Small biochemistry and clinical laboratories run assays in 96-well plates and need to know how strongly each well absorbs light. They need a bench absorbance reader for microplates: pick any wavelength, hand over a plate, get 96 values on a computer. Some tests run for an hour at body temperature, so the plate must be kept warm while it is read. Plates arrive by hand or from a gripper that works straight down and needs the plate in the open. Spills happen, and surfaces are wiped with 70% ethanol. Ultraviolet light must not reach the user.

It is a middle-priced instrument: cost matters, but after trust in the readings. The maker builds laboratory instruments, with machining, sheet metal and optical assembly in house. Moulding tools are bought and must be plain two-part ones without side cores. One bench is available for optical alignment.

| Need | Target or limit |
|---|---|
| Volume | 1,200 a year |
| Plate | SBS, 127.76 x 85.48 mm, wells at 9 mm pitch; up to 17 mm high with lid, 250 g |
| Wavelength | any from 200 to 750 nm, in steps of 2 nm or finer |
| Bandwidth | 3 nm at most |
| Absorbance | 0 to 3 OD |
| Whole plate, one wavelength | 60 s at most |
| Plate temperature | up to 37 °C in a room at 15 to 25 °C |
| Bench space, plate presented | 650 wide x 420 deep x 240 mm high at most |
| Mass | 15 kg at most, for one person to move |
| Spill at the loading place | 50 ml kept out of the works |
| Mains | 100 to 240 V, IEC C14 inlet, 150 W at most |
| Data | RS-232, 8-pin DIN socket |
| Safety | IEC 61010-1 |

## Design

## What the numbers ask for

Sixty seconds for 96 wells is 0.62 s a well, including all movement. At 3 OD only a thousandth of the light gets through, so light must not be wasted before the plate. A plate at 37 °C in a 15 °C room needs a closed, heated chamber, and the same chamber can keep room light out. The mechanical load is small: a 250 g plate, taken as 3 N, hanging outside the body.

## Getting the plate in and under the light

| Choice | Taken | Set aside, and why |
|---|---|---|
| Loading | motor drawer through a flap | A lid over the chamber: the optics stand above the plate, so the lid would have to carry them, and a gripper would reach into the machine |
| Drawer direction | out to the right | Out to the front: 350 mm of chamber plus 152 mm of drawer is 502 mm, over the 420 mm depth |
| Scanning | eight fixed beams, plate moves along one axis | One beam and a cross-slide: 63 mm more travel makes the body about 435 mm deep |
| Sharing the light | a rotor feeds one channel at a time | An eight-way split: each well gets an eighth, which costs 0.9 OD |
| Wavelength | grating monochromator | Filters: 200 to 750 nm in 2 nm steps is 276 of them |
| Turning the grating | linear stepper on a sine bar | Motor on the grating's axis: a 0.9° step is up to 24 nm |

## The drawer's stroke and drive

With the drawer out, the plate's rear edge is 4 mm clear of the door frame. The farthest column then needs 260 mm of travel to reach the beams. The stroke is 265 mm, and the chamber's end walls are the hard stops. When the first column is read, the drawer's nose is already 12 mm inside the shut door.

A 20-tooth GT2 pulley moves the belt 40 mm a turn. A 0.9° stepper therefore gives 0.1 mm a step, and one column is exactly 90 steps. Its holding torque gives 0.26 N m / 6.37 mm = 41 N at the belt, against an estimated 10 N to move the drawer; the lower torque at speed is still to be checked.

The carriage runs on two 8 mm ground rails. At mid-span, 4 N on each bends it 4 x 334³ / (48 x 200,000 x 201) = 0.08 mm. The rear rail guides. The front one sits in slots with 0.4 mm of float either way, so a small error in their spacing does not bind the carriage.

The nest is 128.4 x 86.2 mm, which leaves 0.64 and 0.72 mm of play. A sprung pusher takes this up toward fixed posts. With the drawer fully out, the pusher's heel rests on the door frame and holds it off the plate, so the plate drops in and lifts out freely.

The nose pushes the bottom-hinged door open and a torsion spring shuts it. A Hall switch must find the door shut before the lamp can fire.

## Making one colour of light

A xenon flash covers the ultraviolet and visible ranges with one source. Two mirrors of 100 mm focal length and a 1,200 lines/mm grating stand in a cast box. The beams meet the grating 24.4° off the axis, so the wavelength is 2 x 833 x cos 24.4° x s / 20, or 76 nm per millimetre of actuator travel s. The 11.5 mm end of travel gives 873 nm. One step of 0.0127 mm is 0.96 nm.

A 0.25 mm slit passes at most 0.25 x 833 / 100 = 2.1 nm. At 750 nm the grating also sends out 375 nm, so a wheel with three order filters and one open place stands behind the entrance slit.

## Eight channels through the plate

A fibre carries the light to the rotor, whose prism turns it into one of eight channel fibres. Each ends over a 5 mm lens and a 2 mm stop. The lens, of 7.5 mm focal length, images the 0.5 mm core about 66 mm below, enlarged to 3.9 mm. At the well's floor, 44 mm below, the spot is about 2 + 1.9 x 44 / 66 = 3.3 mm, inside a 6.6 mm well. In the ultraviolet the lens bends more strongly and the spot grows, which is to be tested.

A splitter sends part of each flash to a reference photodiode, so flash-to-flash changes cancel. A second lens under the plate gathers the rest on a sample photodiode.

## Warmth without cooking the detectors

A fan blows down into a duct, through a 50 W heater and up through holes under the parked plate. The chamber's surface is about 0.19 m². At an assumed 8 W/m²K and 22 K, it loses 33 W. Foam lines the roof and the floor. The sample detectors sit under the chassis, behind a laminate bar. Fused silica windows above and below the plate keep vapour and drips off the optics.

## Housing and spills

The cover and base meet at one seam with a tongue and rebate. The door opening runs down to the seam, so it needs no side core. The shelf under the open drawer is a sloping tray of about 90 ml. A sill round the door stands 1.5 mm above the shelf, so an overflow runs outward. The open door leans back 2.4° toward its hinge, so liquid that falls on it runs into the door frame and down the gap behind the sill. Under that gap, ribs on the base's floor form a gutter. It holds 32 x 148 x 30 mm, or about 140 ml, against a spill of 50 ml, and drains onto the bench through a 10 mm hole near the front. Cover screws enter from below, and the cover comes off only with a tool.

The chassis is 5 mm aluminium of about 1.9 kg. The same plate in steel would weigh about 5.5 kg, more than a third of the mass limit.

## Pieces and how they are made

| Pieces | Material | Process, and what it asks |
|---|---|---|
| Cover, base, bezel | PC-ABS V0 | injection moulding; draft, even walls, no undercuts |
| Door, door frame | ABS, black | injection moulding; cross holes drilled afterwards |
| Drawer, carriage, end walls, lens bar, grating table | 6061-T6, black anodised | milling; round inside corners, fits cut in one set-up |
| Collector bar | phenolic laminate | milling |
| Rotor, distributor, filter wheel, lamp tube | 6061-T6, black anodised | turning, then drilling; the rotor's vee is milled |
| Monochromator box | A356, painted black | gravity die casting, seats machined |
| Chassis, hood, baffle, monochromator lid | 5052-H32 | laser cutting; hood and baffle folded |
| Rear panel | galvanised steel | laser cutting, one fold |
| Belt arm, fibre clamps, slits | stainless 304 | laser cutting |
| Mirror mounts | 6063-T6 | sawn from an extrusion |
| Plate pusher; detector masks | acetal; PET | laser cutting |
| Insulating pads | silicone foam | die cutting |

Bought parts include the lamp, steppers, rails and bushes, belt, optics, fibres, fans, heater, display, keypad, 24 V supply and the C14 inlet with fuse and switch.

## Order of assembly

1. Drawer motor, belt, floor pad, collector bar, sample detectors and heated duct go on the chassis.
2. End walls, rails and carriage follow, then the hood with the lens bar.
3. The rotor and distributor go on, and the fibres are clamped.
4. The monochromator is built and aligned on its own bench, then screwed to the chassis together with the lamp.
5. Rear panel, supply and main board go in, and the chassis is screwed to the base.
6. The cover with its control panel goes on with the door and its frame.
7. The drawer enters through the door and is screwed to the carriage from the nest.

## Check against the brief

| Target | Verdict |
|---|---|
| 1,200 a year | the processes suit it; whether the one alignment bench can pass 23 a week isn't shown, and the cost must be worked out |
| Plate, 17 mm with lid, 250 g | met: 21 mm free above the ledges at the door, the lowest place; 250 g is within the 4 N reckoned for each rail |
| 200 to 750 nm, 2 nm steps | met by the drive: zero order to 873 nm, 0.96 nm a step; light at 200 nm to be tested |
| Bandwidth 3 nm | 2.1 nm from slit and grating; mirror errors to be tested |
| 0 to 3 OD | to be tested |
| 60 s a plate | to be tested |
| 37 °C | heater power suffices by estimate; evenness to be tested |
| 650 x 420 x 240 mm | met by the instrument: 581 with drawer out, 372 with the fan filter, 211 high; the 48 mm left behind it may not hold the mains plug and its cable's bend, to be tested; if not, an angled plug must be specified |
| 15 kg | to be tested by weighing |
| 50 ml spill | to be tested by pouring 50 ml on the open door: the tray holds about 90 ml, and the gutter under the hinge about 140 ml even with its drain blocked |
| Mains, 150 W | met: supply takes 90 to 264 V; heater 50, lamp 20, motors 15 and fans 4 make 89 W, or about 105 W at the inlet |
| RS-232, 8-pin DIN | socket drawn and wired to the main board, whose circuit must still be designed |
| IEC 61010-1 | to be tested, with ethanol on the housing |
| No ultraviolet at the user | not shown: the door's Hall switch is drawn, the circuit that blocks the lamp still has to be; leaks to be measured |
| Gripper from above | plate in the open, its long sides free for 71 mm; the fingers' size must be asked of the buyer |

Weak spots still open:
- The drawer has no transport lock, so the door is taped for shipping; a packing block for the drawer must be added.
- The chamber's side and end walls are not insulated, so wells near the edge may run cooler; if they do, these walls need foam too.
- The short stepping strokes shake the plate; the motor's ramps must be worked out.
- The feed fibre takes only 0.5 mm of the slit's 3 mm height, which costs light at high absorbance; the bundle's end should be spread into a 3 mm line.
- The cover has no switch of its own; only the need for a tool guards the mains parts, and a warning label must be added.
- The gutter's floor is flat, so after a spill on the door a film of up to about 3 mm, or 14 ml, stays in it until it dries; the floor must be given a fall to the drain.

design.py (build123d, millimetres) builds the pieces and their assembly, and ends with product, the parts list, where each made piece names the folder of its shop programs. Its other words: bodies: what moves as one, the first standing still; joins: how the copies of a body hold; joints: a tree, each at 0 in the pose drawn; after: joints that move first; holds_by: the pair that keeps a setting, or hand, or load; loose: taken away before the rest moves; stops: copies that meet at the end of a range; couples: gears, screws, belts and cables; followers: pushed along until they touch; springs: their two ends; cables: drawn only; order: each copy with the way it comes from, and how far; show: about six seconds of the product at work; in_place: wound, tied or threaded where it sits; carries: the load of its use; yearly: how many are made in a year; spec: the ratings, loads, sizes and flows of such a product. Part 1 of 3:

FILE: design.py
"""Absorbance microplate reader: xenon flash, grating monochromator, eight fibre channels, heated chamber, motor drawer."""
import functools
import math

from build123d import *

# Housing
WIDTH, WALL, SEAM, LEAN, DRAFT, EDGE = 580, 4, 62, 3, 1.5, 5
CONSOLE_X, BROW_Z, SLOPE, RIDGE_Z, RIDGE_Y, DECK_Z, DECK_Y = 440, 160, 27, 211, 119, 185, 301
BLOCK_X, BLOCK_Y, BLOCK_Z = (24, 560), (194, 360), 173
BEAD_X, BEAD_Y, BEAD_R, SHELF_REAR = 127, 9, 17, 353
TRAY_X, TRAY_Y, TRAY_DEPTH, TRAY_FALL = 562, (36, 186), 2, 3.3
GUTTER_X, GUTTER_Y, GUTTER_Z, GUTTER_WALL, DRAIN_AT, DRAIN_D = (422, 454), (25, 174), 42, 2, (438, 36), 10  # in the base, under the door's hinge
LIP_Z, PLINTH_Y, PLINTH_Z, PAD_D, FOOT_H = 48, 21, 8, 30, 3
GROOVE_PITCH, GROOVES, GROOVE_DEPTH, GROOVE_FROM = 11.4, 47, 1, 318
LABELS = [(62, 102, 74, 15), (54, 15, 60, 10)]  # recesses on the slope: x, up the slope, length, height
FEET = [(540, 41), (540, 340), (46, 76), (46, 340)]
CHASSIS_POSTS = [(52, 180), (400, 60), (530, 215), (280, 341)]
PILLARS, PILLAR_H, SHELF_POST = [(50, 42), (80, 341), (540, 300)], 100, (567, 48)
NOTCH_X, NOTCH_Z = (328, 548), 140  # opening for the rear panel
PANEL_WINDOW, SILL_RISE = ((144, 326), (26, 97)), 1.5  # opening under the bezel, and the sill's height over the shelf

# Control panel: x, distance up the slope, height over the slope
BEZEL_X, BEZEL_V, BEZEL_RIM, CROWN, BEZEL_WALL = (116, 412), (9, 107), 1, 5.5, 2.5
FILM_X, FILM_V, FILM_T = (147, 323), (29, 94), 0.8
KEY, READ_KEY, KEY_PROUD, KEY_TRAVEL = (19, 9), (21, 11.5), 0.5, 0.3
KEYS = [(175, 55), (200, 55), (200, 42), (228, 55), (228, 42), (305, 42), (256, 41)]  # the last two: drawer, read
DISPLAY_AT, GLASS = (231, 71), (84, 15)
DISPLAY, DISPLAY_FRAME, DISPLAY_VIEW, DISPLAY_PITCH = (116, 37), (98, 27, 8.6), (83, 18.6), (108, 29)  # the standard 20 x 2 module
KEY_BOARD, KEY_BOARD_AT, KEY_BOARD_H, PCB_T = (70, 22), (195, 39), -9, 1.6
KEY_BOARD_SCREWS, TAIL_AT, TAIL_SLOT = [(164, 39), (214, 46)], (241.5, 39), (2.5, 11)
BEZEL_SCREWS, BEZEL_BOSS = [(130, 58), (398, 58)], 6.5

# Drawer and door
AXIS_Y, NEST_X, DRAWER_Z, LEDGE, DRAWER_H, DRAWER_W, NOSE, STROKE = 102, 510, 88, 7, 16, 103, 71, 265
PLATE, NEST, WINDOW, WELL_PITCH = (127.76, 85.48, 14.35), (128.4, 86.2), (116, 76), 9  # SBS plate, SBS nest, wells 96
NEST_BACK, NEST_SIDE, RIM_Z, RAMP_R, RAMP_X, POST_X, LEAD_IN, RELIEF_R = -66.8, 45.7, 9.5, 8, -37, 38, 1.2, 4.5
DRAWER_SCREWS, DRAWER_SCREW_Z = (-20, 20), 11.5
PUSHER_AT, SPRING_SCREW, A1_MARK = (-75, -32), (-56, -48.3), (-56, 48.6)
PUSHER_T, PUSHER_Z, PUSHER_PIN, PUSHER_HOLES, HEEL_Y = 5, 5.8, (-84, -46.5), (4.1, 2.95), -55.2
PUSHER_BACK, PUSHER_GRIP, PUSHER_SWING, HEEL_FREE = -4.5, 7.5, 14, 4  # degrees: on the carriage, on a plate, on its stop; mm of stroke that free the heel
POCKET_H, SPRING_Z, SPRING_GROOVE = 11, 3.4, (4.6, 6)
FRAME, FRAME_Z, FRAME_DEPTH, FRAME_BACK, FRAME_RIM, FRAME_PLAY = (128, 57), 75, 13, 3, 2.5, 0.8
MOUTH_Y, MOUTH_Z, FRAME_SCREWS = (-53, 56), (87, 116), [(-50, 122.5), (50, 122.5)]
HINGE_X, HINGE_Z, PIN_D, DOOR_L, DOOR_W, DOOR_T, DOOR_HEEL, SKID_Y = 436.5, 81.5, 2, 47.5, 122, 2.5, 3.2, 47
COIL_R, COIL_WIRE, COIL_PITCH, COIL_TURNS, COIL_LEG, COIL_FOOT = 1.8, 0.6, 0.65, 14, 8.5, 6.2
MAGNET, HALL, DOOR_MAGNET = (3, 2), (4, 12), (-30, 40)  # Hall switches watch door, rotor and filter wheel

# Chassis, chamber and drive
DECK, CHASSIS_T, CHASSIS_X, CHASSIS_Y = 60, 5, (32, 552), (22, 353.5)
CHAMBER_X, CHAMBER_Y, CHAMBER_Z, END_T, HOOD_T = (79, 429), (26, 194), 127, 8, 2
END_SCREWS_Y, END_DOWELS_Y, WALL_OPENING, INSULATION_T = (60, 144), (42, 178), (116, 31), 6
RAILS_Y, RAIL_Z, RAIL_D, RAIL_FLOAT, BUSH_D = (38, 166), 97, 8, 0.4, 10
CARRIAGE_L, CARRIAGE_Y, CARRIAGE_H = 69, (29, 181), 16
PULLEY_R, BELT_T, BELT_W, BELT_Z, BELT_SPAN, IDLER_X = 6.1, 0.65, 6, 73.5, 300, 411  # GT2, 20 teeth, 640 long
CLAMP_X, ARM_T, ARM_SCREWS_X = 393.5, 2, (370, 393.5)
SENSOR_Z, CABLE_PORT, SENSOR_PORT, CABLE_HOLE, PORT_D, SET_SCREW_WELL = 111, (102, 73), (182, 80), (60, 150), 16, 16
BAFFLE_X, BAFFLE_W, BAFFLE_Z, BAFFLE_T, BLOWER_X, HEATER_X, HEATER, PARK_X = (88, 420), 106, 82, 1.5, 132, 190, (50, 80, 14), 252
PANEL_X, PANEL_T, PANEL_FOOT, INLET_AT, SERIAL_AT, EARTH_AT, FAN_AT, FAN = (322, 550), 1.5, 16, (426, 104), (348, 104), (380, 84), (511, 104), (60, 50)
INLET, INLET_PITCH, SERIAL_D, SERIAL_PITCH = (47.5, 28), 40, 16, 22.2  # cut-outs for an IEC 60320 C14 inlet module and a DIN socket
ROCKER_AT, ROCKER, ROCKER_Z, ROCKER_TILT, TRUNNION, STEM = (15, 0, -1.5), (11.6, 16), (0.5, 7.5), 10, (2, 14), (5, 11.5)  # the inlet's switch, with heights from its pivot
SWITCH_POCKET, PLUNGER_D, PLUNGER_L, ROCKER_WIRE, BLADE_L, BLADE_T, BLADE_DEPTH, BLADE_SLOPE = (12, 19), 3, 6, 0.45, 13, 0.8, 13, 15
SUPPLY_AT, BOARD, BOARD_AT, BOARD_Z, AIR_WINDOW = (474, 268), 130, (101, 270), 68, (100, 80)
NEMA17, MOTOR_PILOT = 31, 22  # NEMA 17 face
SOCKETS = {"power": (47, 54), "drawer": (-42, 57), "distributor": (-21, 57), "filter": (0, 57), "grating": (21, 57), "heater": (57, -2), "blower": (57, -15), "fan": (57, -28),
           "lamp": (57, -43), "sample": (-44, -57), "reference": (-24, -57), "keys": (-8, -57), "thermistor": (2, -57), "home": (11, -57), "door": (21, -57), "rotor": (31, -57), "wheel": (41, -57),
           "serial": (-57, -12)}
KEY_SOCKET, DISPLAY_SOCKET, TAIL_SOCKET, DETECTOR_SOCKET = (178, 33.5), (178, 44.5), (222, 39), (-32, 23)

# Optics: Czerny-Turner, 100 mm focal length, 1200 lines/mm, sine bar
READ_X, BAR, BAR_SCREWS_Y, DOWEL_X, SPLITTER, SPLITTER_Z = 300, (20, 92, 31), (-41.5, 41.5), -6.5, 6, 8
LENS, COLLECTOR, CONDENSER = (5, 2.2, 1.1), (8, 3, 1.7), (10, 4, 2.2)  # diameter, thickness, sag
FERRULE_D, FERRULE_L, FIBRE_BEND, CLAMP_T, CLAMP_SLOT, CLAMP_R = 6, 8, 18, 1, 2, 15
LENS_DEPTH, BEAM_STOP, BEAM_D = 17, 2, 4
COLLECTOR_X, COLLECTOR_L, COLLECTOR_SEAT, COLLECTOR_BORE, PANE = (-11, 15), 94, 3.3, 7.2, (22, 100, 1)
DETECTOR, DETECTOR_ROW, DETECTOR_HOLES, DIODE_ROOM, DIODE_DEPTH, MASK_T = (92, 36), 7.5, [(-41.5, 9), (41.5, 9)], (78, 12), 2, 0.5
BOX_AT, BOX, BOX_WALL, BOX_DRAFT, BOX_STOCK, PAD_Z, BEAM = (275, 275), (-88, 40, 106, 65), 5, 2, 1.5, 7, 38
FOCAL, SLIT_FOCUS, SLIT_Y, SLIT_SEAT, SLIT_D, SLIT_T, SLIT = 100, 97.8, 28, 4, 10, 0.2, (0.25, 3)  # a tilted mirror focuses at f cos(tilt)
MIRROR_D, MIRROR_T, MOUNT, MOUNT_T, MOUNT_RIB, MOUNT_SCREW, MOUNT_HOLE, JACK_X, PAD_FACE = 25, 5, (25, 45, 24), 4, (2, 0.5), 14, 6, 21.5, 30
GRATING, PIVOT, ARM_H, SINE_R, SPRING_R, ANCHOR_X, ACTUATOR_AT, ACTUATOR_EARS, SINE_TRAVEL = (25, 6), (8, 12, 12), 4, 20, 18, -39, (18, 17), 17.5, (-0.5, 11.5)
WHEEL_R, WHEEL_D, WHEEL_T, WHEEL_HUB, FILTER_D, WHEEL_EARS = 17, 46, 3, (10, 6), 8, 12.5
TUBE_D, TUBE_L, TUBE_BORE, TUBE_SEAT, TUBE_FLANGE, LAMP, LAMP_LAP = 12, 40, 7, 17, (20, 35.5, 37.5), (100, 60, 62), 2
HUB_AT, HUB_FLANGE, HUB_D, HUB_BORE, HUB_H, HUB_ROOM, HUB_SEAT, FIBRE_R = (395, 308), (54, 4), 36, 30, 45, 29, 15, 9
ROTOR_D, ROTOR_HUB, ROTOR_H, ROTOR_Z, ROTOR_INDEX, SHAFT_L, PRISM = 26, (14, 14), 26, 62, 18, 24, (14, 6)

PITCH = {2.5: 0.45, 3: 0.5, 4: 0.7, 5: 0.8, 6: 1}
CLEAR = {3: 3.4, 4: 4.5}
DOWEL_TIGHT, DOWEL_FREE, DOWEL_DEPTH = 2.98, 3.1, 7  # holes for dowels 3 x 8
CUT, LOW, HIGH = Mode.SUBTRACT, (Align.CENTER, Align.CENTER, Align.MIN), (Align.CENTER, Align.CENTER, Align.MAX)
X, Y, Z = Vector(1, 0, 0), Vector(0, 1, 0), Vector(0, 0, 1)


def tan(degrees):
    return math.tan(math.radians(degrees))


def mid(span):
    return (span[0] + span[1]) / 2


def length(span):
    return span[1] - span[0]


def square(pitch, x=0, y=0):
    return [(x + i * pitch / 2, y + j * pitch / 2) for i in (-1, 1) for j in (-1, 1)]


def ring(radius, count):
    return [(radius * math.cos(k * math.tau / count), radius * math.sin(k * math.tau / count)) for k in range(count)]


def seat(point, out=Z):
    """A place on a face, with its z pointing out of the face."""
    return Plane(origin=point, z_dir=out).location


def level(points, z, out=Z):
    return [seat((x, y, z), out) for x, y in points]


# Places worked out from the sizes
SHELF_Z, BROW_Y, UNDERSIDE = SEAM + BEAD_R, (BROW_Z - SEAM) * tan(LEAN), DECK - CHASSIS_T
PANEL = Pos(0, BROW_Y, BROW_Z) * Rot(SLOPE, 0, 0)
GROOVE_XS = [mid(BLOCK_X) + (k - GROOVES // 2) * GROOVE_PITCH for k in range(GROOVES)]
KEY_SIZES = [KEY] * 6 + [READ_KEY]
DISPLAY_SCREWS = [(DISPLAY_AT[0] + i * DISPLAY_PITCH[0] / 2, DISPLAY_AT[1] + j * DISPLAY_PITCH[1] / 2) for i, j in square(2)]
INNER_X = (CHAMBER_X[0] + END_T, CHAMBER_X[1] - END_T)
END_XS = (CHAMBER_X[0] + END_T / 2, CHAMBER_X[1] - END_T / 2)
END_SCREWS = [(x, y) for x in END_XS for y in END_SCREWS_Y]
END_DOWELS = [(END_XS[1], y) for y in END_DOWELS_Y]
TAIL, HEEL_X = INNER_X[1] - NEST_X, CHAMBER_X[1] - NEST_X
PLATE_AT = ((NEST[0] - PLATE[0]) / 2, (NEST[1] - PLATE[1]) / 2)
DRAWER_Y = AXIS_Y - PLATE_AT[1]  # pushed against its posts, the plate is centred under the beams
STOP_X = PUSHER_AT[0] + (HEEL_X - PUSHER_AT[0]) / math.cos(math.radians(PUSHER_SWING)) + (DRAWER_W / 2 + PUSHER_AT[1]) * tan(PUSHER_SWING)
SPRING_WAY = Vector(SPRING_SCREW) - Vector(PUSHER_PIN)
SPRING_L = round(SPRING_WAY.length - 1.75, 1)  # from neck to neck
FRAME_FACE = CHAMBER_X[1] + FRAME_DEPTH + FRAME_PLAY
SILL_X, SILL_Z = FRAME_FACE + WALL, SHELF_Z + SILL_RISE
DOOR_SWITCH = (AXIS_Y - DOOR_MAGNET[0], HINGE_Z + DOOR_MAGNET[1])
DOOR_H = HINGE_X - CHAMBER_X[1] - FRAME_BACK
DOOR_AJAR = round(math.degrees(math.asin((DRAWER_Z - HINGE_Z) / math.hypot(DOOR_L, DOOR_H)) - math.atan2(DOOR_H, DOOR_L)), 1)  # only its far edge meets the open drawer
DOOR_RANGE, COIL_SLANT = (-math.degrees(math.atan2(HINGE_Z - SILL_Z, SILL_X - HINGE_X)) - DOOR_AJAR, 90 - DOOR_AJAR), 90 - DOOR_AJAR
COIL_H = (COIL_TURNS + COIL_SLANT / 360) * COIL_PITCH
COIL_TIP = (Rot(0, 0, COIL_SLANT) * Pos(-COIL_FOOT, COIL_R, 0)).position
COIL_SEAT = (COIL_H - SKID_Y, FRAME_Z, HINGE_X - CHAMBER_X[1] - COIL_R)
BELT_Y = CARRIAGE_Y[1] - PULLEY_R - BELT_T
MOTOR_AT, IDLER_AT = (IDLER_X - BELT_SPAN, BELT_Y), (IDLER_X, BELT_Y)
CLAMP_ZS, FLAG_Y = (BELT_Z - 5.5, BELT_Z + 5.5), CARRIAGE_Y[1] + ARM_T / 2
CHANNELS = [(k - 3.5) * WELL_PITCH for k in range(8)]
HOOD_TOP = CHAMBER_Z + HOOD_T
BAFFLE_POSTS = [(x, AXIS_Y + s * (BAFFLE_W / 2 - 10)) for x in (BAFFLE_X[0] + 12, BAFFLE_X[1] - 12) for s in (-1, 1)]
BLOWER_SCREWS, HEATER_SCREWS = square(FAN[1], BLOWER_X, AXIS_Y), [(HEATER_X, AXIS_Y + s * 30) for s in (-1, 1)]
PAD_TOP = DECK + INSULATION_T
SAMPLE = Plane((READ_X, AXIS_Y, UNDERSIDE - MASK_T - PCB_T), x_dir=-Y, z_dir=Z).location  # both boards count their diodes toward -y, so one address picks one beam
REFERENCE = Plane((READ_X + BAR[0] / 2 + MASK_T + PCB_T, AXIS_Y, HOOD_TOP + SPLITTER_Z), x_dir=-Y, z_dir=-X).location
COLLECTOR_SCREWS, COLLECTOR_H = [(READ_X + v, AXIS_Y + u) for u, v in DETECTOR_HOLES], BAFFLE_Z - DECK
BEAMS, BAR_DOWELS = [(READ_X, AXIS_Y + y) for y in CHANNELS], [(READ_X + DOWEL_X, AXIS_Y + y) for y in BAR_SCREWS_Y]
BOARD_POSTS = square(BOARD - 10, *BOARD_AT)
PANEL_SCREWS = [(x, CHASSIS_Y[1] - PANEL_FOOT + 5) for x in (PANEL_X[0] + 8, EARTH_AT[0] + 13, FAN_AT[0] - 36)]
INLET_SCREWS, SERIAL_SCREWS = ([(x, z + s * pitch / 2) for s in (-1, 1)] for (x, z), pitch in ((INLET_AT, INLET_PITCH), (SERIAL_AT, SERIAL_PITCH)))
ROCKER_STOP = (Rot(-ROCKER_TILT, 0, 0) * Pos(0, ROCKER[1] / 2, ROCKER_Z[0])).position.Z
ROCKER_SPRING_L = (BLADE_DEPTH * math.cos(math.radians(BLADE_SLOPE)) - PLUNGER_D / 2) / math.cos(math.radians(ROCKER_TILT + BLADE_SLOPE)) + PLUNGER_D / 2 - PLUNGER_L
SUPPLY_SCREWS = [(SUPPLY_AT[0], SUPPLY_AT[1] + s * 38.5) for s in (-1, 1)]
MONO = Pos(*BOX_AT, DECK)
BOX_POSTS = [(x, s * (BOX[2] / 2 - 7.5)) for x in (BOX[0] + 7.5, BOX[1] - 7.5) for s in (-1, 1)]
SLIT_X, WHEEL_Y = BOX[1] - SLIT_SEAT, WHEEL_R - SLIT_Y
MIRROR_TILT = math.degrees(math.atan2(SLIT_Y, SLIT_FOCUS - SLIT_X)) / 2
MIRRORS = [Pos(SLIT_X - SLIT_FOCUS, s * SLIT_Y, 0) * Rot(0, 0, -s * MIRROR_TILT) for s in (-1, 1)]
MOUNTS = [m * Pos(-MIRROR_T - MOUNT_T, 0, PAD_Z) for m in MIRRORS]
MOUNT_SCREWS, MOUNT_PADS = ([tuple((m * Pos(x, 0, 0)).position)[:2] for m in MOUNTS] for x in (MOUNT_SCREW, JACK_X / 2))
MOUNT_TOP, MIRROR_LEDGE, TABLE_HUB = MOUNT_RIB[1] + MOUNT_T, BEAM - PAD_Z - MIRROR_D / 2, BEAM - PAD_Z - GRATING[0] / 2
WHEEL_INDEX = ring(WHEEL_R, 8)[1]
WHEEL_SWITCH = (WHEEL_Y - WHEEL_INDEX[0], BEAM + WHEEL_INDEX[1])
EAR_SCREWS = [(WHEEL_Y, BEAM + s * WHEEL_EARS) for s in (-1, 1)] + [(ACTUATOR_AT[0] + s * ACTUATOR_EARS, ACTUATOR_AT[1]) for s in (-1, 1)]
LAMP_AT = (BOX_AT[0] + BOX[1] + TUBE_L - LAMP_LAP, BOX_AT[1] - SLIT_Y)
LAMP_SCREWS = [(LAMP_AT[0] + 15, LAMP_AT[1] - 20), (LAMP_AT[0] + LAMP[0] - 15, LAMP_AT[1] + 20)]
HUB_FIBRES, HUB_SCREWS = ring(FIBRE_R, 8) + [(0, 0)], ring(CLAMP_R, 16)[5::8]
BOX_SCREWS = [(BOX_AT[0] + x, BOX_AT[1] + y) for x, y in BOX_POSTS]
CHASSIS_TAPS = {3: BAFFLE_POSTS + BOARD_POSTS + PANEL_SCREWS, 4: CHASSIS_POSTS, 5: [IDLER_AT]}


# Features used throughout
def block(xs, ys, zs, mode=Mode.ADD):
    with Locations((xs[0], ys[0], zs[0])):
        Box(length(xs), length(ys), length(zs), align=Align.MIN, mode=mode)


def disc(d, z0, z1, points=((0, 0),), mode=Mode.ADD):
    with Locations(*[(x, y, z0) for x, y in points]):
        Cylinder(d / 2, z1 - z0, align=LOW, mode=mode)


def boss(d, z0, z1, points, draft=1, mode=Mode.ADD):
    """Drafted round bosses or core pins, d across at z0 and growing toward z1."""
    with Locations(*level(points, z0, Z if z1 > z0 else -Z)):
        Cone(d / 2, d / 2 + abs(z1 - z0) * tan(draft), abs(z1 - z0), align=LOW, mode=mode)


def drill(places, d, depth):
    with Locations(*places):
        Cylinder(d / 2, depth, align=HIGH, mode=CUT)


def tap(places, d, depth):
    """Blind threads, drilled four pitches deeper."""
    drill(places, d, depth)
    drill(places, d - PITCH[d], depth + 4 * PITCH[d])


def prism(xs, ys, z, height, taper=0, r=0, plane=Plane.XY):
    """A rounded rectangle at z, extruded with draft."""
    with BuildPart() as part:
        with BuildSketch(plane.offset(z)), Locations((mid(xs), mid(ys))):
            RectangleRounded(length(xs), length(ys), r) if r else Rectangle(length(xs), length(ys))
        extrude(amount=height, taper=taper)
    return part.part


def around(centre, size, grow=0):
    """The spans of a rectangle."""
    return [(c - s / 2 - grow, c + s / 2 + grow) for c, s in zip(centre, size)]


# Housing
def console(inset):
    """The sloping console with the deck behind it."""
    foot, ridge = SEAM - 20, BROW_Y + (RIDGE_Z - BROW_Z) / tan(SLOPE)
    side = [(-20 * tan(LEAN), foot), (DECK_Y + (DECK_Z - foot) * tan(LEAN), foot), (DECK_Y, DECK_Z), (RIDGE_Y + 2, DECK_Z), (RIDGE_Y, RIDGE_Z), (ridge, RIDGE_Z), (BROW_Y, BROW_Z)]
    with BuildPart() as part:
        with BuildSketch(Plane.YZ) as profile:
            Polygon(*side, align=None)
            fillet(profile.vertices().filter_by(lambda v: v.Y > SEAM), EDGE)
            if inset:
                offset(amount=-inset)
        extrude(amount=CONSOLE_X)
        add(prism((inset, CONSOLE_X - inset), (-30, BLOCK_Y[1]), SEAM, RIDGE_Z, LEAN), mode=Mode.INTERSECT)
        ends = part.faces().sort_by(Axis.X)
        fillet([e for f in (ends[0], ends[-1]) for e in f.edges() if e.center().Z > SEAM], max(EDGE - 1 - inset, 0.8))
    return part.part


def rear_block(inset):
    with BuildPart() as part:
        add(prism(*around((mid(BLOCK_X), mid(BLOCK_Y)), (length(BLOCK_X), length(BLOCK_Y)), -inset), SEAM, BLOCK_Z - SEAM - inset, DRAFT))
        fillet(part.edges().filter_by(lambda e: e.center().Z > SEAM + 1), EDGE - inset)
    return part.part


def shelf(inset):
    """The upper half of the slab whose round front runs on along the console as a bead."""
    r = BEAD_R - inset
    with BuildPart() as part:
        with BuildSketch(Plane.YZ.offset(BEAD_X)):
            with BuildLine():
                nose = CenterArc((BEAD_Y, SEAM), r, 90, 90)
                Polyline(nose @ 1, (SHELF_REAR - inset, SEAM), (SHELF_REAR - inset - r * tan(LEAN), SEAM + r), nose @ 0)
            make_face()
        extrude(amount=WIDTH - BEAD_X)
        split(bisect_by=Plane((WIDTH - inset, 0, SEAM), z_dir=(1, 0, tan(LEAN))), keep=Keep.BOTTOM)
        if not inset:
            fillet(part.edges().filter_by(lambda e: e.center().Z > SEAM + 1 and (e.center().X > WIDTH - 2 or e.center().Y > SHELF_REAR - 2 and e.center().X > BEAD_X + 1)), 2.5)
        with BuildSketch(Plane.YZ.offset(BEAD_X)):
            with BuildLine():
                nose = CenterArc((BEAD_Y, SEAM), r, 90, 90)
                Polyline(nose @ 1, (BEAD_Y, SEAM), nose @ 0)
            make_face()
        revolve(axis=Axis((BEAD_X, BEAD_Y, 0), -Z), revolution_arc=90)
    return part.part


def tray(grow):
    """The spill tray in the shelf; its floor falls toward the door."""
    with BuildPart() as part:
        add(prism((CONSOLE_X - 20, TRAY_X + grow), (TRAY_Y[0] - grow, TRAY_Y[1] + grow), SHELF_Z, -20, 4, 3 + grow))
        split(bisect_by=Plane((TRAY_X, 0, SHELF_Z - TRAY_DEPTH - grow), z_dir=(-tan(TRAY_FALL), 0, 1)))
    return part.part


@functools.cache
def cover_body(inset=0):
    with BuildPart() as part:
        add(shelf(inset))
        add(tray(inset), mode=CUT)
        add([console(inset), rear_block(inset)])
    return part.part


def rim(inset, height):
    """The outline of the seam, inset and raised: the base's tongue goes into the cover's rebate."""
    with BuildPart() as part:
        extrude(cover_body(inset).faces().filter_by(Plane.XY).group_by(Axis.Z)[0], height, Z)
    return part.part


def groove(start, end, out):
    """A vee groove from start to end in the face that looks toward out."""
    way = Vector(end) - Vector(start)
    with BuildPart() as part:
        with BuildSketch(Plane(start, x_dir=out - way.normalized() * out.dot(way.normalized()), z_dir=way)):
            Polygon((-GROOVE_DEPTH, 0), (0.5, -GROOVE_DEPTH - 0.5), (0.5, GROOVE_DEPTH + 0.5), align=None)
        extrude(amount=way.length)
    return part.part


def panel_window():
    """The opening under the bezel that display and key board pass through."""
    xs, vs = PANEL_WINDOW
    low, high = ((PANEL * Pos(0, v, 0)).position for v in vs)
    return prism(xs, (low.Y, high.Y), RIDGE_Z + 1, low.Z - RIDGE_Z - 12, 1, 4)


def sill(depth):
    # A curb round the foot of the door frame, higher than the tray's rim: the tray holds 90 ml and then runs over outward
    return prism((CONSOLE_X - 3, SILL_X), around((AXIS_Y,), FRAME, FRAME_PLAY + WALL)[0], SILL_Z, -depth, -1)


def door_opening():
    """Open from below: it needs no side core, and with the door shut the cover lifts past the door frame."""
    ys, (_, top) = around((AXIS_Y, FRAME_Z + FRAME[1] / 2), FRAME, FRAME_PLAY)
    return prism((CHAMBER_X[1], FRAME_FACE), ys, top, SEAM - top, -0.6) & (console(0) + sill(SILL_Z - SEAM))


def rear_notch():
    return prism(NOTCH_X, (BLOCK_Y[1] - 12, BLOCK_Y[1] + 8), SEAM, NOTCH_Z - SEAM, 2)


@functools.cache
def cover_moulding():
    with BuildPart() as bosses:
        boss(10, DECK + PILLAR_H, RIDGE_Z, PILLARS)
        boss(10, SEAM, SHELF_Z, [SHELF_POST])
        add(cover_body(WALL / 2), mode=Mode.INTERSECT)
    with BuildPart() as part:
        add(cover_body())
        add(cover_body(WALL), mode=CUT)
        add(bosses.part)
        add(sill(12))
        for points, z, depth in ((PILLARS[:1], DECK + PILLAR_H, 13.5), (PILLARS[1:], DECK + PILLAR_H, 9), ([SHELF_POST], SEAM, 13)):
            drill(level(points, z, -Z), 5, 8)
            boss(5 - 2 * (depth - 8) * tan(1), z + depth, z + 8, points, mode=CUT)
        add([panel_window(), door_opening(), rear_notch(), rim(WALL / 2, 3)], mode=CUT)
        add([PANEL * prism(*around(label[:2], label[2:]), 0.1, -0.5, 35, 1) for label in LABELS], mode=CUT)
        add([groove((x, GROOVE_FROM, BLOCK_Z), (x, BLOCK_Y[1], BLOCK_Z), Z) for x in GROOVE_XS], mode=CUT)
    return part.part


def make_cover():
    with BuildPart() as part:
        add(cover_moulding())
        drill([PANEL * Pos(x, v, 1) for x, v in BEZEL_SCREWS], BEZEL_BOSS + 0.5, WALL + 2)
    return part.part


@functools.cache
def base_body(inset=0):
    rear = DECK_Y + (DECK_Z - SEAM) * tan(LEAN)
    with BuildPart() as lip:
        add(prism((inset, CONSOLE_X - inset), (inset, rear - inset), SEAM, LIP_Z + inset - SEAM, LEAN))
        fillet(lip.edges().filter_by(lambda e: e.center().Z < SEAM - 1), max(EDGE - 1 - inset, 0.8))
    with BuildPart() as part:
        add(prism((BLOCK_X[0] + inset, BLOCK_X[1] - inset), (PLINTH_Y + inset, BLOCK_Y[1] - inset), SEAM, PLINTH_Z + inset - SEAM, DRAFT))
        fillet(part.edges().filter_by(lambda e: e.center().Z < SEAM - 1), 0.5 if inset else 3)
        boss(PAD_D - 1 - 2 * inset, FOOT_H + inset, PLINTH_Z + inset + 1, FEET, 5)
        add([lip.part, shelf(inset).mirror(Plane.XY.offset(SEAM))])
    return part.part


def base_towers(wells=False):
    """Hollow towers; the screws go up through their wells. Open ones lead to the screws of lamp and supply."""
    with BuildPart() as part:
        boss(9.6 if wells else 15, UNDERSIDE - 0.5, PLINTH_Z + (-1 if wells else 1), LAMP_SCREWS + SUPPLY_SCREWS)
        for points, top, bottom in ((CHASSIS_POSTS + PILLARS, UNDERSIDE, PLINTH_Z), ([SHELF_POST], SEAM, SEAM - BEAD_R)):
            if wells:
                boss(9.6, top - WALL, bottom - 1, points)
                boss(CLEAR[4], top, top - WALL, points)
            else:
                boss(15, top, bottom + 1, points)
    return part.part


def gutter():
    """Ribs on the base's floor that catch what runs back off the open door; the base's front wall closes them."""
    depth = GUTTER_Z - PLINTH_Z - WALL + 1
    with BuildPart() as part:
        add(prism(*[(a - GUTTER_WALL, b + GUTTER_WALL) for a, b in (GUTTER_X, GUTTER_Y)], GUTTER_Z, -depth, -0.6))
        add(prism(GUTTER_X, GUTTER_Y, GUTTER_Z, -depth, 0.6), mode=CUT)
    return part.part


def make_base():
    front = [(x, PLINTH_Y + (SEAM - z) * tan(DRAFT), z) for x in GROOVE_XS for z in (PLINTH_Z - 1, SEAM - BEAD_R)]
    with BuildPart() as part:
        add(base_body())
        add(rim(WALL / 2 + 0.25, 2.5))
        add([base_body(WALL), rim(WALL, 2.5)], mode=CUT)
        add([base_towers(), gutter()])
        add(base_towers(wells=True), mode=CUT)
        add([groove(a, b, -Y) for a, b in zip(front[::2], front[1::2])], mode=CUT)
        add([prism((x, x + 4), (240, 300), PLINTH_Z + WALL, -WALL, -3, 1.5) for x in range(70, 190, 10)], mode=CUT)  # air outlet
        boss(DRAIN_D, PLINTH_Z + WALL, PLINTH_Z, [DRAIN_AT], mode=CUT)  # the gutter's drain
    return part.part


# Control panel
def crown(inset):
    """The crowned body of the bezel."""
    (v0, v1), x0 = BEZEL_V, BEZEL_X[0] + inset
    with BuildPart() as part:
        with BuildSketch(Plane.YZ.offset(x0)):
            with BuildLine():
                ThreePointArc((v0, BEZEL_RIM - inset), (mid(BEZEL_V), BEZEL_RIM + CROWN - inset), (v1, BEZEL_RIM - inset))
                Polyline((v0, BEZEL_RIM - inset), (v0, -4), (v1, -4), (v1, BEZEL_RIM - inset))
            make_face()
        extrude(amount=length(BEZEL_X) - 2 * inset)
        add(prism((x0, BEZEL_X[1] - inset), (v0 + 5 * inset, v1 - 5 * inset), 0, 10, 3, 2), mode=Mode.INTERSECT)
    return part.part


@functools.cache
def bezel_hollow():
    with BuildPart() as part:
        add(crown(BEZEL_WALL))
        add(prism(*around((mid(FILM_X), mid(FILM_V)), (length(FILM_X), length(FILM_V)), BEZEL_WALL), 0, 10, -3), mode=CUT)
    return part.part


def bezel_pins():
    """The pilot holes of its screws."""
    with BuildPart() as part:
        boss(2.3, 0.5, KEY_BOARD_H, KEY_BOARD_SCREWS + DISPLAY_SCREWS, 0.6)
        boss(2.3, 5.2, 0.2 - WALL, BEZEL_SCREWS, 0.6)
    return part.part


def make_bezel():
    with BuildPart() as part:
        add(crown(0))
        add(bezel_hollow(), mode=CUT)
        add(prism(*around((mid(FILM_X), mid(FILM_V)), (length(FILM_X), length(FILM_V)), 0.3), BEZEL_WALL, 6, -15, 1.5), mode=CUT)
        add([prism(*spans, 0, 4, -1, 1) for spans in (around(DISPLAY_AT, DISPLAY_VIEW, 1), around(TAIL_AT, TAIL_SLOT))], mode=CUT)  # both sealed by the keypad
        boss(5.8, KEY_BOARD_H, 0, KEY_BOARD_SCREWS + DISPLAY_SCREWS)
        boss(BEZEL_BOSS - 0.3, 0.2 - WALL, CROWN - 1, BEZEL_SCREWS)
        add(bezel_pins(), mode=CUT)
    return part.part


def bare_board(xs, ys, holes, thick=PCB_T):
    with BuildPart() as part:
        block(xs, ys, (0, thick))
        disc(3.2, 0, thick, holes, CUT)
    return part.part


def make_key_board():
    return bare_board(*around(KEY_BOARD_AT, KEY_BOARD), KEY_BOARD_SCREWS)


def make_main_board():
    return bare_board(*around((0, 0), (BOARD, BOARD)), square(BOARD - 10))


def make_detector_board(thick=PCB_T):
    return bare_board((-DETECTOR[0] / 2, DETECTOR[0] / 2), (-DETECTOR_ROW, DETECTOR[1] - DETECTOR_ROW), DETECTOR_HOLES, thick)


def diode_room(z, height):
    return prism(*around((0, 0), DIODE_ROOM), z, height, r=4.1)


def make_detector_mask():
    """Black film that keeps light off the diodes and the board's tracks off the metal."""
    with BuildPart() as part:
        add(make_detector_board(MASK_T))
        add(diode_room(0, MASK_T), mode=CUT)
    return part.part


# Door: the frame lies with x along the product's y, y up and z outward; the door with y from its hinge and z inward
def frame_hollow():
    with BuildPart() as part:
        add(prism(*around((0, FRAME_Z + FRAME[1] / 2), FRAME, -FRAME_RIM), FRAME_BACK, FRAME_DEPTH - FRAME_BACK, -1, 0.5))
        add(prism(MOUTH_Y, MOUTH_Z, 0, FRAME_BACK, -1, 1.5))
    return part.part


@functools.cache
def frame_moulding():
    with BuildPart() as part:
        add(prism(*around((0, FRAME_Z + FRAME[1] / 2), FRAME), 0, FRAME_DEPTH, 1, 2))
        add(frame_hollow(), mode=CUT)
        boss(CLEAR[3], 0, FRAME_BACK, FRAME_SCREWS, mode=CUT)
        boss(3, FRAME_BACK - 1.9, FRAME_BACK, FRAME_SCREWS, 45, CUT)
    return part.part


def make_door_frame():
    with BuildPart() as part:
        add(frame_moulding())
        drill([seat((s * FRAME[0] / 2, HINGE_Z, HINGE_X - CHAMBER_X[1]), X * s) for s in (-1, 1)], PIN_D + 0.05, FRAME_RIM)
        drill([seat(COIL_SEAT, -Y)], 0.8, FRAME_RIM + 1)
    return part.part


def nail_groove():
    # For opening the door with the power off
    return prism((38, 52), (DOOR_L - 3.2, DOOR_L - 1.2), 0, 1.5, 0.5, 0.5)


@functools.cache
def door_moulding():
    """A flap with a raised rim that shuts out light, and two skids that the drawer pushes on."""
    with BuildPart() as part:
        add(prism((-DOOR_W / 2, DOOR_W / 2), (DOOR_HEEL, DOOR_L), 0, DOOR_H, 1, 1.5))
        add(nail_groove(), mode=CUT)
        for span in ((DOOR_T - DOOR_W / 2, -SKID_Y - 1.5), (1.5 - SKID_Y, SKID_Y - 1.5), (SKID_Y + 1.5, DOOR_W / 2 - DOOR_T)):
            add(prism(span, (DOOR_HEEL + 2, DOOR_L - DOOR_T), DOOR_H, DOOR_T - DOOR_H, 1, 1), mode=CUT)
        disc(MAGNET[0] + 0.1, DOOR_T - 0.5, DOOR_T, [DOOR_MAGNET], CUT)
        with BuildSketch(Plane.YZ.offset(DOOR_W / 2 - 3.2)):
            Circle(DOOR_HEEL - 0.2)
            Polygon((0, 0), (DOOR_HEEL + 2, 0), (DOOR_HEEL + 2, DOOR_HEEL - 0.2), (0, DOOR_HEEL - 0.2), align=None)
        knuckle = extrude(amount=3)
        mirror(knuckle, Plane.YZ)
    return part.part


def make_door():
    with BuildPart() as part:
        add(door_moulding())
        drill([seat((s * DOOR_W / 2, 0, 0), X * s) for s in (-1, 1)], PIN_D + 0.2, 4)
        drill([seat((SKID_Y, DOOR_HEEL, COIL_R), -Y)], 0.8, COIL_LEG - DOOR_HEEL + 1)
    return part.part


def make_door_pin():
    """Captive between the sides of the cover's opening."""
    with BuildPart() as part:
        Cylinder(PIN_D / 2, FRAME[0] + 1.4)
    return part.part


def make_door_spring():
    # A torsion spring that shuts the door; one leg is seated in the frame, the other in the door. Its coils are a plain ring
    with BuildPart() as part:
        disc(2 * COIL_R + COIL_WIRE, -COIL_WIRE / 2, COIL_H + COIL_WIRE / 2)
        disc(2 * COIL_R - COIL_WIRE, -COIL_WIRE, COIL_H + COIL_WIRE, mode=CUT)
        for place, long in ((Rot(0, 0, COIL_SLANT) * seat((0, COIL_R, 0), -X), COIL_FOOT), (seat((0, COIL_R, COIL_H), X), COIL_LEG)):
            with Locations(place):
                Cylinder(COIL_WIRE / 2 - 0.02, long, align=LOW)
    return part.part


# Drawer: its origin is under the middle of the nest
def nest_posts():
    """What stands above the ledge: the tail with its two cheeks, and the posts that locate the plate."""
    (x, y), side = (NEST[0] / 2, NEST[1] / 2), DRAWER_W / 2
    with BuildSketch() as posts:
        Polygon((TAIL, -side), (RAMP_X, -side), (RAMP_X, -NEST_SIDE), (NEST_BACK, -NEST_SIDE), (NEST_BACK, NEST_SIDE), (RAMP_X, NEST_SIDE), (RAMP_X, side), (TAIL, side), align=None)
        with Locations(*[p for s in (-1, 1) for p in ((-x - 3, s * 30), (RAMP_X - RAMP_R - 3, s * (y + 3)))]):
            Circle(3)
        fillet(posts.vertices().filter_by(lambda v: TAIL < v.X < RAMP_X - 1), 2.1)
        with Locations((NEST_BACK + RELIEF_R, RELIEF_R - NEST_SIDE)):
            SlotCenterToCenter(2 * RELIEF_R, 2 * RELIEF_R, mode=CUT)  # the pusher's corner
        for xs, ys in (((POST_X - 3.5, POST_X + 3.5), (-y - 5, -y)), ((POST_X - 3.5, POST_X + 3.5), (y, side)), ((x, NOSE), (-side, -38)), ((x, NOSE), (36, side + 3.5))):
            with Locations((mid(xs), mid(ys))):
                RectangleRounded(length(xs), length(ys), 1.5)
    return posts.sketch


def pusher_pocket():
    # In the underside, open to the back and the front; the end of its front wall stops the pusher when the nest is empty
    with BuildSketch() as pocket:
        Polygon((TAIL - 5, -60), (STOP_X, -60), (STOP_X, -49), (-62, -49), (-55.5, -42.3), (-68.5, -34.5), (-68.5, -25.5), (TAIL - 5, -25.5), align=None)
        fillet(pocket.vertices().filter_by(lambda v: v.X > STOP_X + 1), 2.1)
    return pocket.sketch


def spring_groove():
    with BuildSketch() as groove, Locations((mid((HEEL_X, SPRING_SCREW[0])), SPRING_SCREW[1] + 0.3)):
        SlotCenterToCenter(SPRING_SCREW[0] - HEEL_X, SPRING_GROOVE[0])
    return groove.sketch


def drawer_outline():
    side = DRAWER_W / 2
    with BuildSketch() as outline:
        Polygon((TAIL, -side), (NOSE, -side), (NOSE, side + 3.5), (NEST[0] / 2, side + 3.5), (NEST[0] / 2 - 6, side), (TAIL, side), align=None)
        fillet(outline.vertices().filter_by(lambda v: v.X > 60), 1.5)
        fillet(outline.vertices().filter_by(lambda v: 0 < v.X < 60), 6)
        RectangleRounded(*WINDOW, 6, mode=CUT)
    return outline.sketch


def make_drawer():
    """The low rim round the nest is also the lip that the drawer is pulled out by with the power off."""
    with BuildPart() as part:
        extrude(drawer_outline(), RIM_Z, Z)
        block((NEST_BACK - RELIEF_R, -NEST_BACK), (-NEST_SIDE, NEST_SIDE), (LEDGE, RIM_Z), CUT)
        extrude(nest_posts(), DRAWER_H, Z)
        add(prism(*around((0, 0), NEST), DRAWER_H - LEAD_IN, LEAD_IN, -45, 0.8), mode=CUT)
        with Locations((RAMP_X, 0, RIM_Z + RAMP_R)):
            Cylinder(RAMP_R, DRAWER_W, rotation=(90, 0, 0), mode=CUT)
        extrude(pusher_pocket(), POCKET_H, Z, mode=CUT)
        extrude(spring_groove(), SPRING_GROOVE[1], Z, mode=CUT)
        for d, point in ((3, PUSHER_AT), (2.5, SPRING_SCREW)):
            disc(d, 0, DRAWER_H, [point], CUT)
        with Locations((*A1_MARK, DRAWER_H)):
            Cone(0, 1.5, 1.5, align=HIGH, mode=CUT)
        with Locations(*[seat((NEST_BACK, y, DRAWER_SCREW_Z), X) for y in DRAWER_SCREWS]):
            Cylinder(CLEAR[3] / 2, NEST_BACK - TAIL, align=HIGH, mode=CUT)
            Cone(1.5, 3.4, 1.9, align=HIGH, mode=CUT)
    return part.part


def pusher_outline():
    with BuildSketch() as outline:
        Polygon((-79.5, -27.5), (TAIL + 1, -46), (HEEL_X - 4, HEEL_Y), (HEEL_X, HEEL_Y), (HEEL_X, -47), (-60, -47), (-70.5, -36.5), (-70.5, -27.5), align=None)
        fillet(outline.vertices(), 1)
    return outline.sketch


def make_plate_pusher():
    """Its slanted face pushes the plate's corner toward the posts with 2 N. With the drawer out, its heel lies on the door frame and holds it 2 clear."""
    with BuildPart() as part:
        extrude(pusher_outline(), PUSHER_T, Z)
        for d, point in zip(PUSHER_HOLES, (PUSHER_AT, PUSHER_PIN)):
            disc(d, 0, PUSHER_T, [point], CUT)
    return part.part


def make_pusher_spring():  # its hooks lie in the necks of the pusher's pin and the spring screw; drawn as a tube
    return tube(3.2, 2.4, 0, SPRING_L)


# Drive and chamber
def make_carriage():
    """In the product's x and y. The window saves mass."""
    xs, bores = (INNER_X[1] - CARRIAGE_L, INNER_X[1]), [seat((INNER_X[1], y, 0), X) for y in RAILS_Y]
    with BuildPart() as part:
        add(prism(xs, CARRIAGE_Y, -CARRIAGE_H / 2, CARRIAGE_H, r=1))
        add(prism((xs[0] + 10, xs[1] - 12), (RAILS_Y[0] + 12, RAILS_Y[1] - 12), -CARRIAGE_H, 2 * CARRIAGE_H, r=8), mode=CUT)
        drill(bores, BUSH_D, CARRIAGE_L)
        drill([seat((xs[1], DRAWER_Y + y, DRAWER_Z + DRAWER_SCREW_Z - RAIL_Z), X) for y in DRAWER_SCREWS], 3, 12)
        tap([seat((x, CARRIAGE_Y[1], 0), Y) for x in ARM_SCREWS_X], 3, 5.5)
    return part.part


def make_belt_arm():
    """Ties the belt to the carriage; its finger is the home flag. Drawn in the product's x and z."""
    left, low, high = INNER_X[1] - CARRIAGE_L + 4, RAIL_Z - 6, RAIL_Z + 6
    with BuildPart() as part:
        with BuildSketch() as outline:
            Polygon((left, low), (CLAMP_X - 8, low), (CLAMP_X - 8, CLAMP_ZS[0] - 4), (CLAMP_X + 8, CLAMP_ZS[0] - 4), (CLAMP_X + 8, high), (left + 10, high), (left + 10, SENSOR_Z + 4), (left, SENSOR_Z + 4), align=None)
            fillet(outline.vertices(), 1.5)
        extrude(amount=ARM_T)
        disc(CLEAR[3], 0, ARM_T, [(x, RAIL_Z) for x in ARM_SCREWS_X] + [(CLAMP_X, z) for z in CLAMP_ZS], CUT)
    return part.part


@functools.cache
def end_wall():
    """Drawn in the product's y and z. The rear rail guides the carriage; the front one finds its own place in a slot."""
    with BuildPart() as part:
        block(CHAMBER_Y, (DECK, CHAMBER_Z), (0, END_T))
        fillet(part.edges().filter_by(Axis.Z).group_by(Axis.Y)[-1], HOOD_T)
        disc(RAIL_D + 0.02, 0, END_T, [(RAILS_Y[1], RAIL_Z)], CUT)
        with BuildSketch(), Locations((RAILS_Y[0], RAIL_Z)):
            SlotCenterToCenter(2 * RAIL_FLOAT, RAIL_D + 0.04)
        extrude(amount=END_T, mode=CUT)
        tap([seat((y, DECK, END_T / 2), -Y) for y in END_SCREWS_Y], 4, 9)
        tap([seat((y, CHAMBER_Z, END_T / 2), Y) for y in END_SCREWS_Y], 3, 6)
    return part.part


def make_left_wall():
    with BuildPart() as part:
        add(end_wall())
        disc(PORT_D, 0, END_T, [CABLE_PORT, SENSOR_PORT], CUT)
        disc(3, 0, END_T, [(FLAG_Y, SENSOR_Z + 8)], CUT)
        for d, depth in ((4, CHAMBER_Z - RAIL_Z), (CLEAR[4], SET_SCREW_WELL)):
            drill([seat((y, CHAMBER_Z, END_T / 2), Y) for y in RAILS_Y], d, depth)
    return part.part


def make_right_wall():
    with BuildPart() as part:
        add(end_wall())
        add(prism(*around((AXIS_Y, MOUTH_Z[1] - WALL_OPENING[1] / 2), WALL_OPENING), 0, END_T, r=4.5), mode=CUT)
        disc(HALL[0] + 0.1, 0, END_T, [DOOR_SWITCH], CUT)
        drill([seat((y, z, END_T / 2), out) for y in END_DOWELS_Y for z, out in ((DECK, -Y), (CHAMBER_Z, Y))], DOWEL_TIGHT, DOWEL_DEPTH)
        disc(3, 0, END_T, [(AXIS_Y + y, z) for y, z in FRAME_SCREWS], CUT)
    return part.part


def hood_flat():
    """The holes in the roof of the hood."""
    with BuildSketch() as holes:
        with Locations(*END_SCREWS, *[(READ_X, AXIS_Y + y) for y in BAR_SCREWS_Y]):
            Circle(CLEAR[3] / 2)
        with Locations(*BEAMS):
            Circle(2.5)
    return holes.sketch


def make_hood():
    (y0, y1), foot = (CHAMBER_Y[0] - 0.3, CHAMBER_Y[1] + 0.3), DECK + 0.3
    with BuildPart() as part:
        with BuildSketch(Plane.YZ.offset(CHAMBER_X[0])):
            for grow, mode in ((HOOD_T, Mode.ADD), (0, CUT)):
                with Locations((mid((y0, y1)), foot)):
                    RectangleRounded(y1 - y0 + 2 * grow, 2 * (CHAMBER_Z - foot + grow), HOOD_T + grow, mode=mode)
        extrude(amount=length(CHAMBER_X) - 0.3)
        split(bisect_by=Plane.XY.offset(foot))
        extrude(hood_flat().moved(Pos(0, 0, CHAMBER_Z)), HOOD_T, Z, mode=CUT)
        disc(DOWEL_FREE, CHAMBER_Z, HOOD_TOP, END_DOWELS + BAR_DOWELS, CUT)
    return part.part


def insulation_spans():
    """The lining of the roof, and its window for the beams."""
    return ((INNER_X[0] + 14, INNER_X[1] - 10), (CHAMBER_Y[0] + 5, CHAMBER_Y[1] - 5)), around((READ_X, AXIS_Y), PANE, -3)


def make_insulation():
    with BuildPart() as part:
        for spans, mode in zip(insulation_spans(), (Mode.ADD, CUT)):
            add(prism(*spans, 0, INSULATION_T, r=4), mode=mode)
    return part.part


def pad_spans():
    """The pad on the floor, and its window for the collector bar."""
    return (BAFFLE_X, (AXIS_Y - BAFFLE_W / 2 - 1, AXIS_Y + BAFFLE_W / 2 + 1)), around((READ_X + mid(COLLECTOR_X), AXIS_Y), (length(COLLECTOR_X), COLLECTOR_L), 0.5)


def make_floor_pad():
    """Keeps the warm air off the chassis."""
    with BuildPart() as part:
        for spans, mode in zip(pad_spans(), (Mode.ADD, CUT)):
            add(prism(*spans, 0, INSULATION_T, r=4), mode=mode)
        disc(8, 0, INSULATION_T, BAFFLE_POSTS, CUT)
    return part.part


def baffle_holes():
    """The fan's inlet, the slot for the beams, and the outlets, which are largest under the middle wells."""
    outlets = [(10 - 1.5 * abs(row), [(PARK_X + 14 * k, AXIS_Y + 16 * row) for k in range(-2, 3)]) for row in range(-2, 3)]
    with BuildSketch() as holes:
        for d, points in ((CLEAR[3], BAFFLE_POSTS + BLOWER_SCREWS + HEATER_SCREWS), (FAN[0] - 4, [(BLOWER_X, AXIS_Y)]), *outlets):
            with Locations(*points):
                Circle(d / 2)
        with Locations((READ_X, AXIS_Y)):
            SlotCenterToCenter(CHANNELS[-1] - CHANNELS[0], COLLECTOR[0] + 1, rotation=90)
    return holes.sketch

def make_baffle():
    """The chamber's floor, a duct as far as the collector bar: the fan blows down into it, through the heater and up against the parked plate."""
    (y0, y1), foot, top = (AXIS_Y + s * (BAFFLE_W - BAFFLE_T) / 2 for s in (-1, 1)), PAD_TOP - BAFFLE_Z, BAFFLE_T / 2
    with BuildPart() as part:
        with BuildSketch(Plane.YZ.offset(BAFFLE_X[0])):
            with BuildLine():
                FilletPolyline((y0, foot), (y0, top), (y1, top), (y1, foot), radius=1.5 * BAFFLE_T)
            trace(line_width=BAFFLE_T)
        extrude(amount=length(BAFFLE_X), dir=X)
        extrude(baffle_holes(), BAFFLE_T, Z, mode=CUT)
    return part.part


def chassis_blank():
    with BuildPart() as part:
        with BuildSketch() as outline:
            (x0, x1), (y0, y1), corner = CHASSIS_X, CHASSIS_Y, (CHAMBER_X[1] + 3, BLOCK_Y[0] + 6)
            Polygon((x0, y0), (corner[0], y0), corner, (x1, corner[1]), (x1, y1), (x0, y1), align=None)
            fillet(outline.vertices(), 3)
        extrude(amount=CHASSIS_T)
        disc(MOTOR_PILOT + 0.4, 0, CHASSIS_T, [HUB_AT], CUT)
        disc(MOTOR_PILOT + 4, 0, CHASSIS_T, [MOTOR_AT], CUT)
        add(prism(*around(BOARD_AT, AIR_WINDOW), 0, CHASSIS_T, r=6), mode=CUT)
        add(Pos(READ_X, AXIS_Y) * Rot(0, 0, 90) * diode_room(0, CHASSIS_T), mode=CUT)
        disc(PORT_D, 0, CHASSIS_T, [CABLE_HOLE, BOX_AT], CUT)
        disc(5, 0, CHASSIS_T, END_SCREWS + PILLARS, CUT)
        with BuildSketch(), Locations(*square(NEMA17, *MOTOR_AT)):
            SlotCenterToCenter(4, 3.6)  # the motor slides to tension the belt
        extrude(amount=CHASSIS_T, mode=CUT)
    return part.part


def make_chassis():
    with BuildPart() as part:
        add(chassis_blank())
        disc(CLEAR[3], 0, CHASSIS_T, BOX_SCREWS + LAMP_SCREWS + SUPPLY_SCREWS + COLLECTOR_SCREWS + square(NEMA17, *HUB_AT), CUT)
        disc(DOWEL_FREE, 0, CHASSIS_T, END_DOWELS + BAR_DOWELS, CUT)
        for d, points in CHASSIS_TAPS.items():
            disc(d, 0, CHASSIS_T, points, CUT)
    return part.part


def panel_cutouts():
    with BuildSketch() as holes:
        with Locations(INLET_AT):
            RectangleRounded(*INLET, 1)
        for d, points in ((SERIAL_D, [SERIAL_AT]), (3.2, SERIAL_SCREWS), (4.2, INLET_SCREWS), (4, [EARTH_AT]), (5.2, square(FAN[1], *FAN_AT)), (FAN[0] - 4, [FAN_AT])):
            with Locations(*points):
                Circle(d / 2)
    return holes.sketch


def make_rear_panel():
    y, top = CHASSIS_Y[1] - PANEL_T / 2, NOTCH_Z + 5
    with BuildPart() as part:
        with BuildSketch(Plane.YZ.offset(PANEL_X[0])):
            with BuildLine():
                FilletPolyline((CHASSIS_Y[1] - PANEL_FOOT, DECK + PANEL_T / 2), (y, DECK + PANEL_T / 2), (y, top), radius=1.5 * PANEL_T)
            trace(line_width=PANEL_T)
        extrude(amount=length(PANEL_X), dir=X)
        extrude(Plane.XZ.offset(-CHASSIS_Y[1]) * panel_cutouts(), PANEL_T, -Y, mode=CUT)
        disc(CLEAR[3], DECK, DECK + PANEL_T, PANEL_SCREWS, CUT)
    return part.part


# Optics
def fibre_seats(places, lens_depth):
    """A ferrule stands on the upper step, a lens lies convex side down on the lower one."""
    drill(places, FERRULE_D + 0.05, FERRULE_L)
    drill(places, LENS[0] + 0.1, lens_depth)


def make_lens_bar():
    """Each bore holds a fibre's end over a lens and a stop; the splitter lies in the slot, facing the reference detectors."""
    beams, ends = [(0, y) for y in CHANNELS], [(0, y) for y in BAR_SCREWS_Y]
    with BuildPart() as part:
        add(prism(*around((0, 0), BAR[:2]), 0, BAR[2], r=1))
        fibre_seats(level(beams, BAR[2]), LENS_DEPTH)
        disc(BEAM_STOP, SPLITTER_Z, BAR[2], beams, CUT)
        disc(BEAM_D, 0, SPLITTER_Z, beams, CUT)
        with BuildSketch(Plane.YZ.offset(-SPLITTER / 2)), Locations((0, SPLITTER_Z)):
            SlotCenterToCenter(68, SPLITTER + 0.4)
        extrude(amount=BAR[0], mode=CUT)
        add(Pos(0, 0, SPLITTER_Z) * Plane.YZ.location * diode_room(BAR[0] / 2, -DIODE_DEPTH), mode=CUT)
        tap(level(ends, 0, -Z) + level(ends, BAR[2]), 3, 6)
        tap([seat((BAR[0] / 2, y, SPLITTER_Z + z), X) for y, z in DETECTOR_HOLES], 3, 7)
        drill(level([(DOWEL_X, y) for y in BAR_SCREWS_Y], 0, -Z), DOWEL_TIGHT, DOWEL_DEPTH)
    return part.part


def make_fibre_comb():
    """Slides in under the fibres' bends and holds the ferrules down in the lens bar."""
    with BuildPart() as part:
        with BuildSketch():
            RectangleRounded(BAR[0] - 2, BAR[1], 2)
            with Locations(*[(-BAR[0] / 2, y) for y in CHANNELS]):
                SlotCenterToCenter(BAR[0], CLAMP_SLOT, mode=CUT)
        extrude(amount=CLAMP_T)
        disc(CLEAR[3], 0, CLAMP_T, [(0, y) for y in BAR_SCREWS_Y], CUT)
    return part.part


def make_fibre_star():
    """Holds the ferrules down in the distributor; the fibres are laid into its slots first."""
    with BuildPart() as part:
        with BuildSketch():
            Circle(HUB_D / 2)
            for start, count, turn in ((FIBRE_R, 8, 0), (0, 1, 360 / 16)):
                with PolarLocations(start + HUB_D / 2, count, turn):
                    SlotCenterToCenter(HUB_D, CLAMP_SLOT, mode=CUT)
        extrude(amount=CLAMP_T)
        disc(CLEAR[3], 0, CLAMP_T, HUB_SCREWS, CUT)
    return part.part
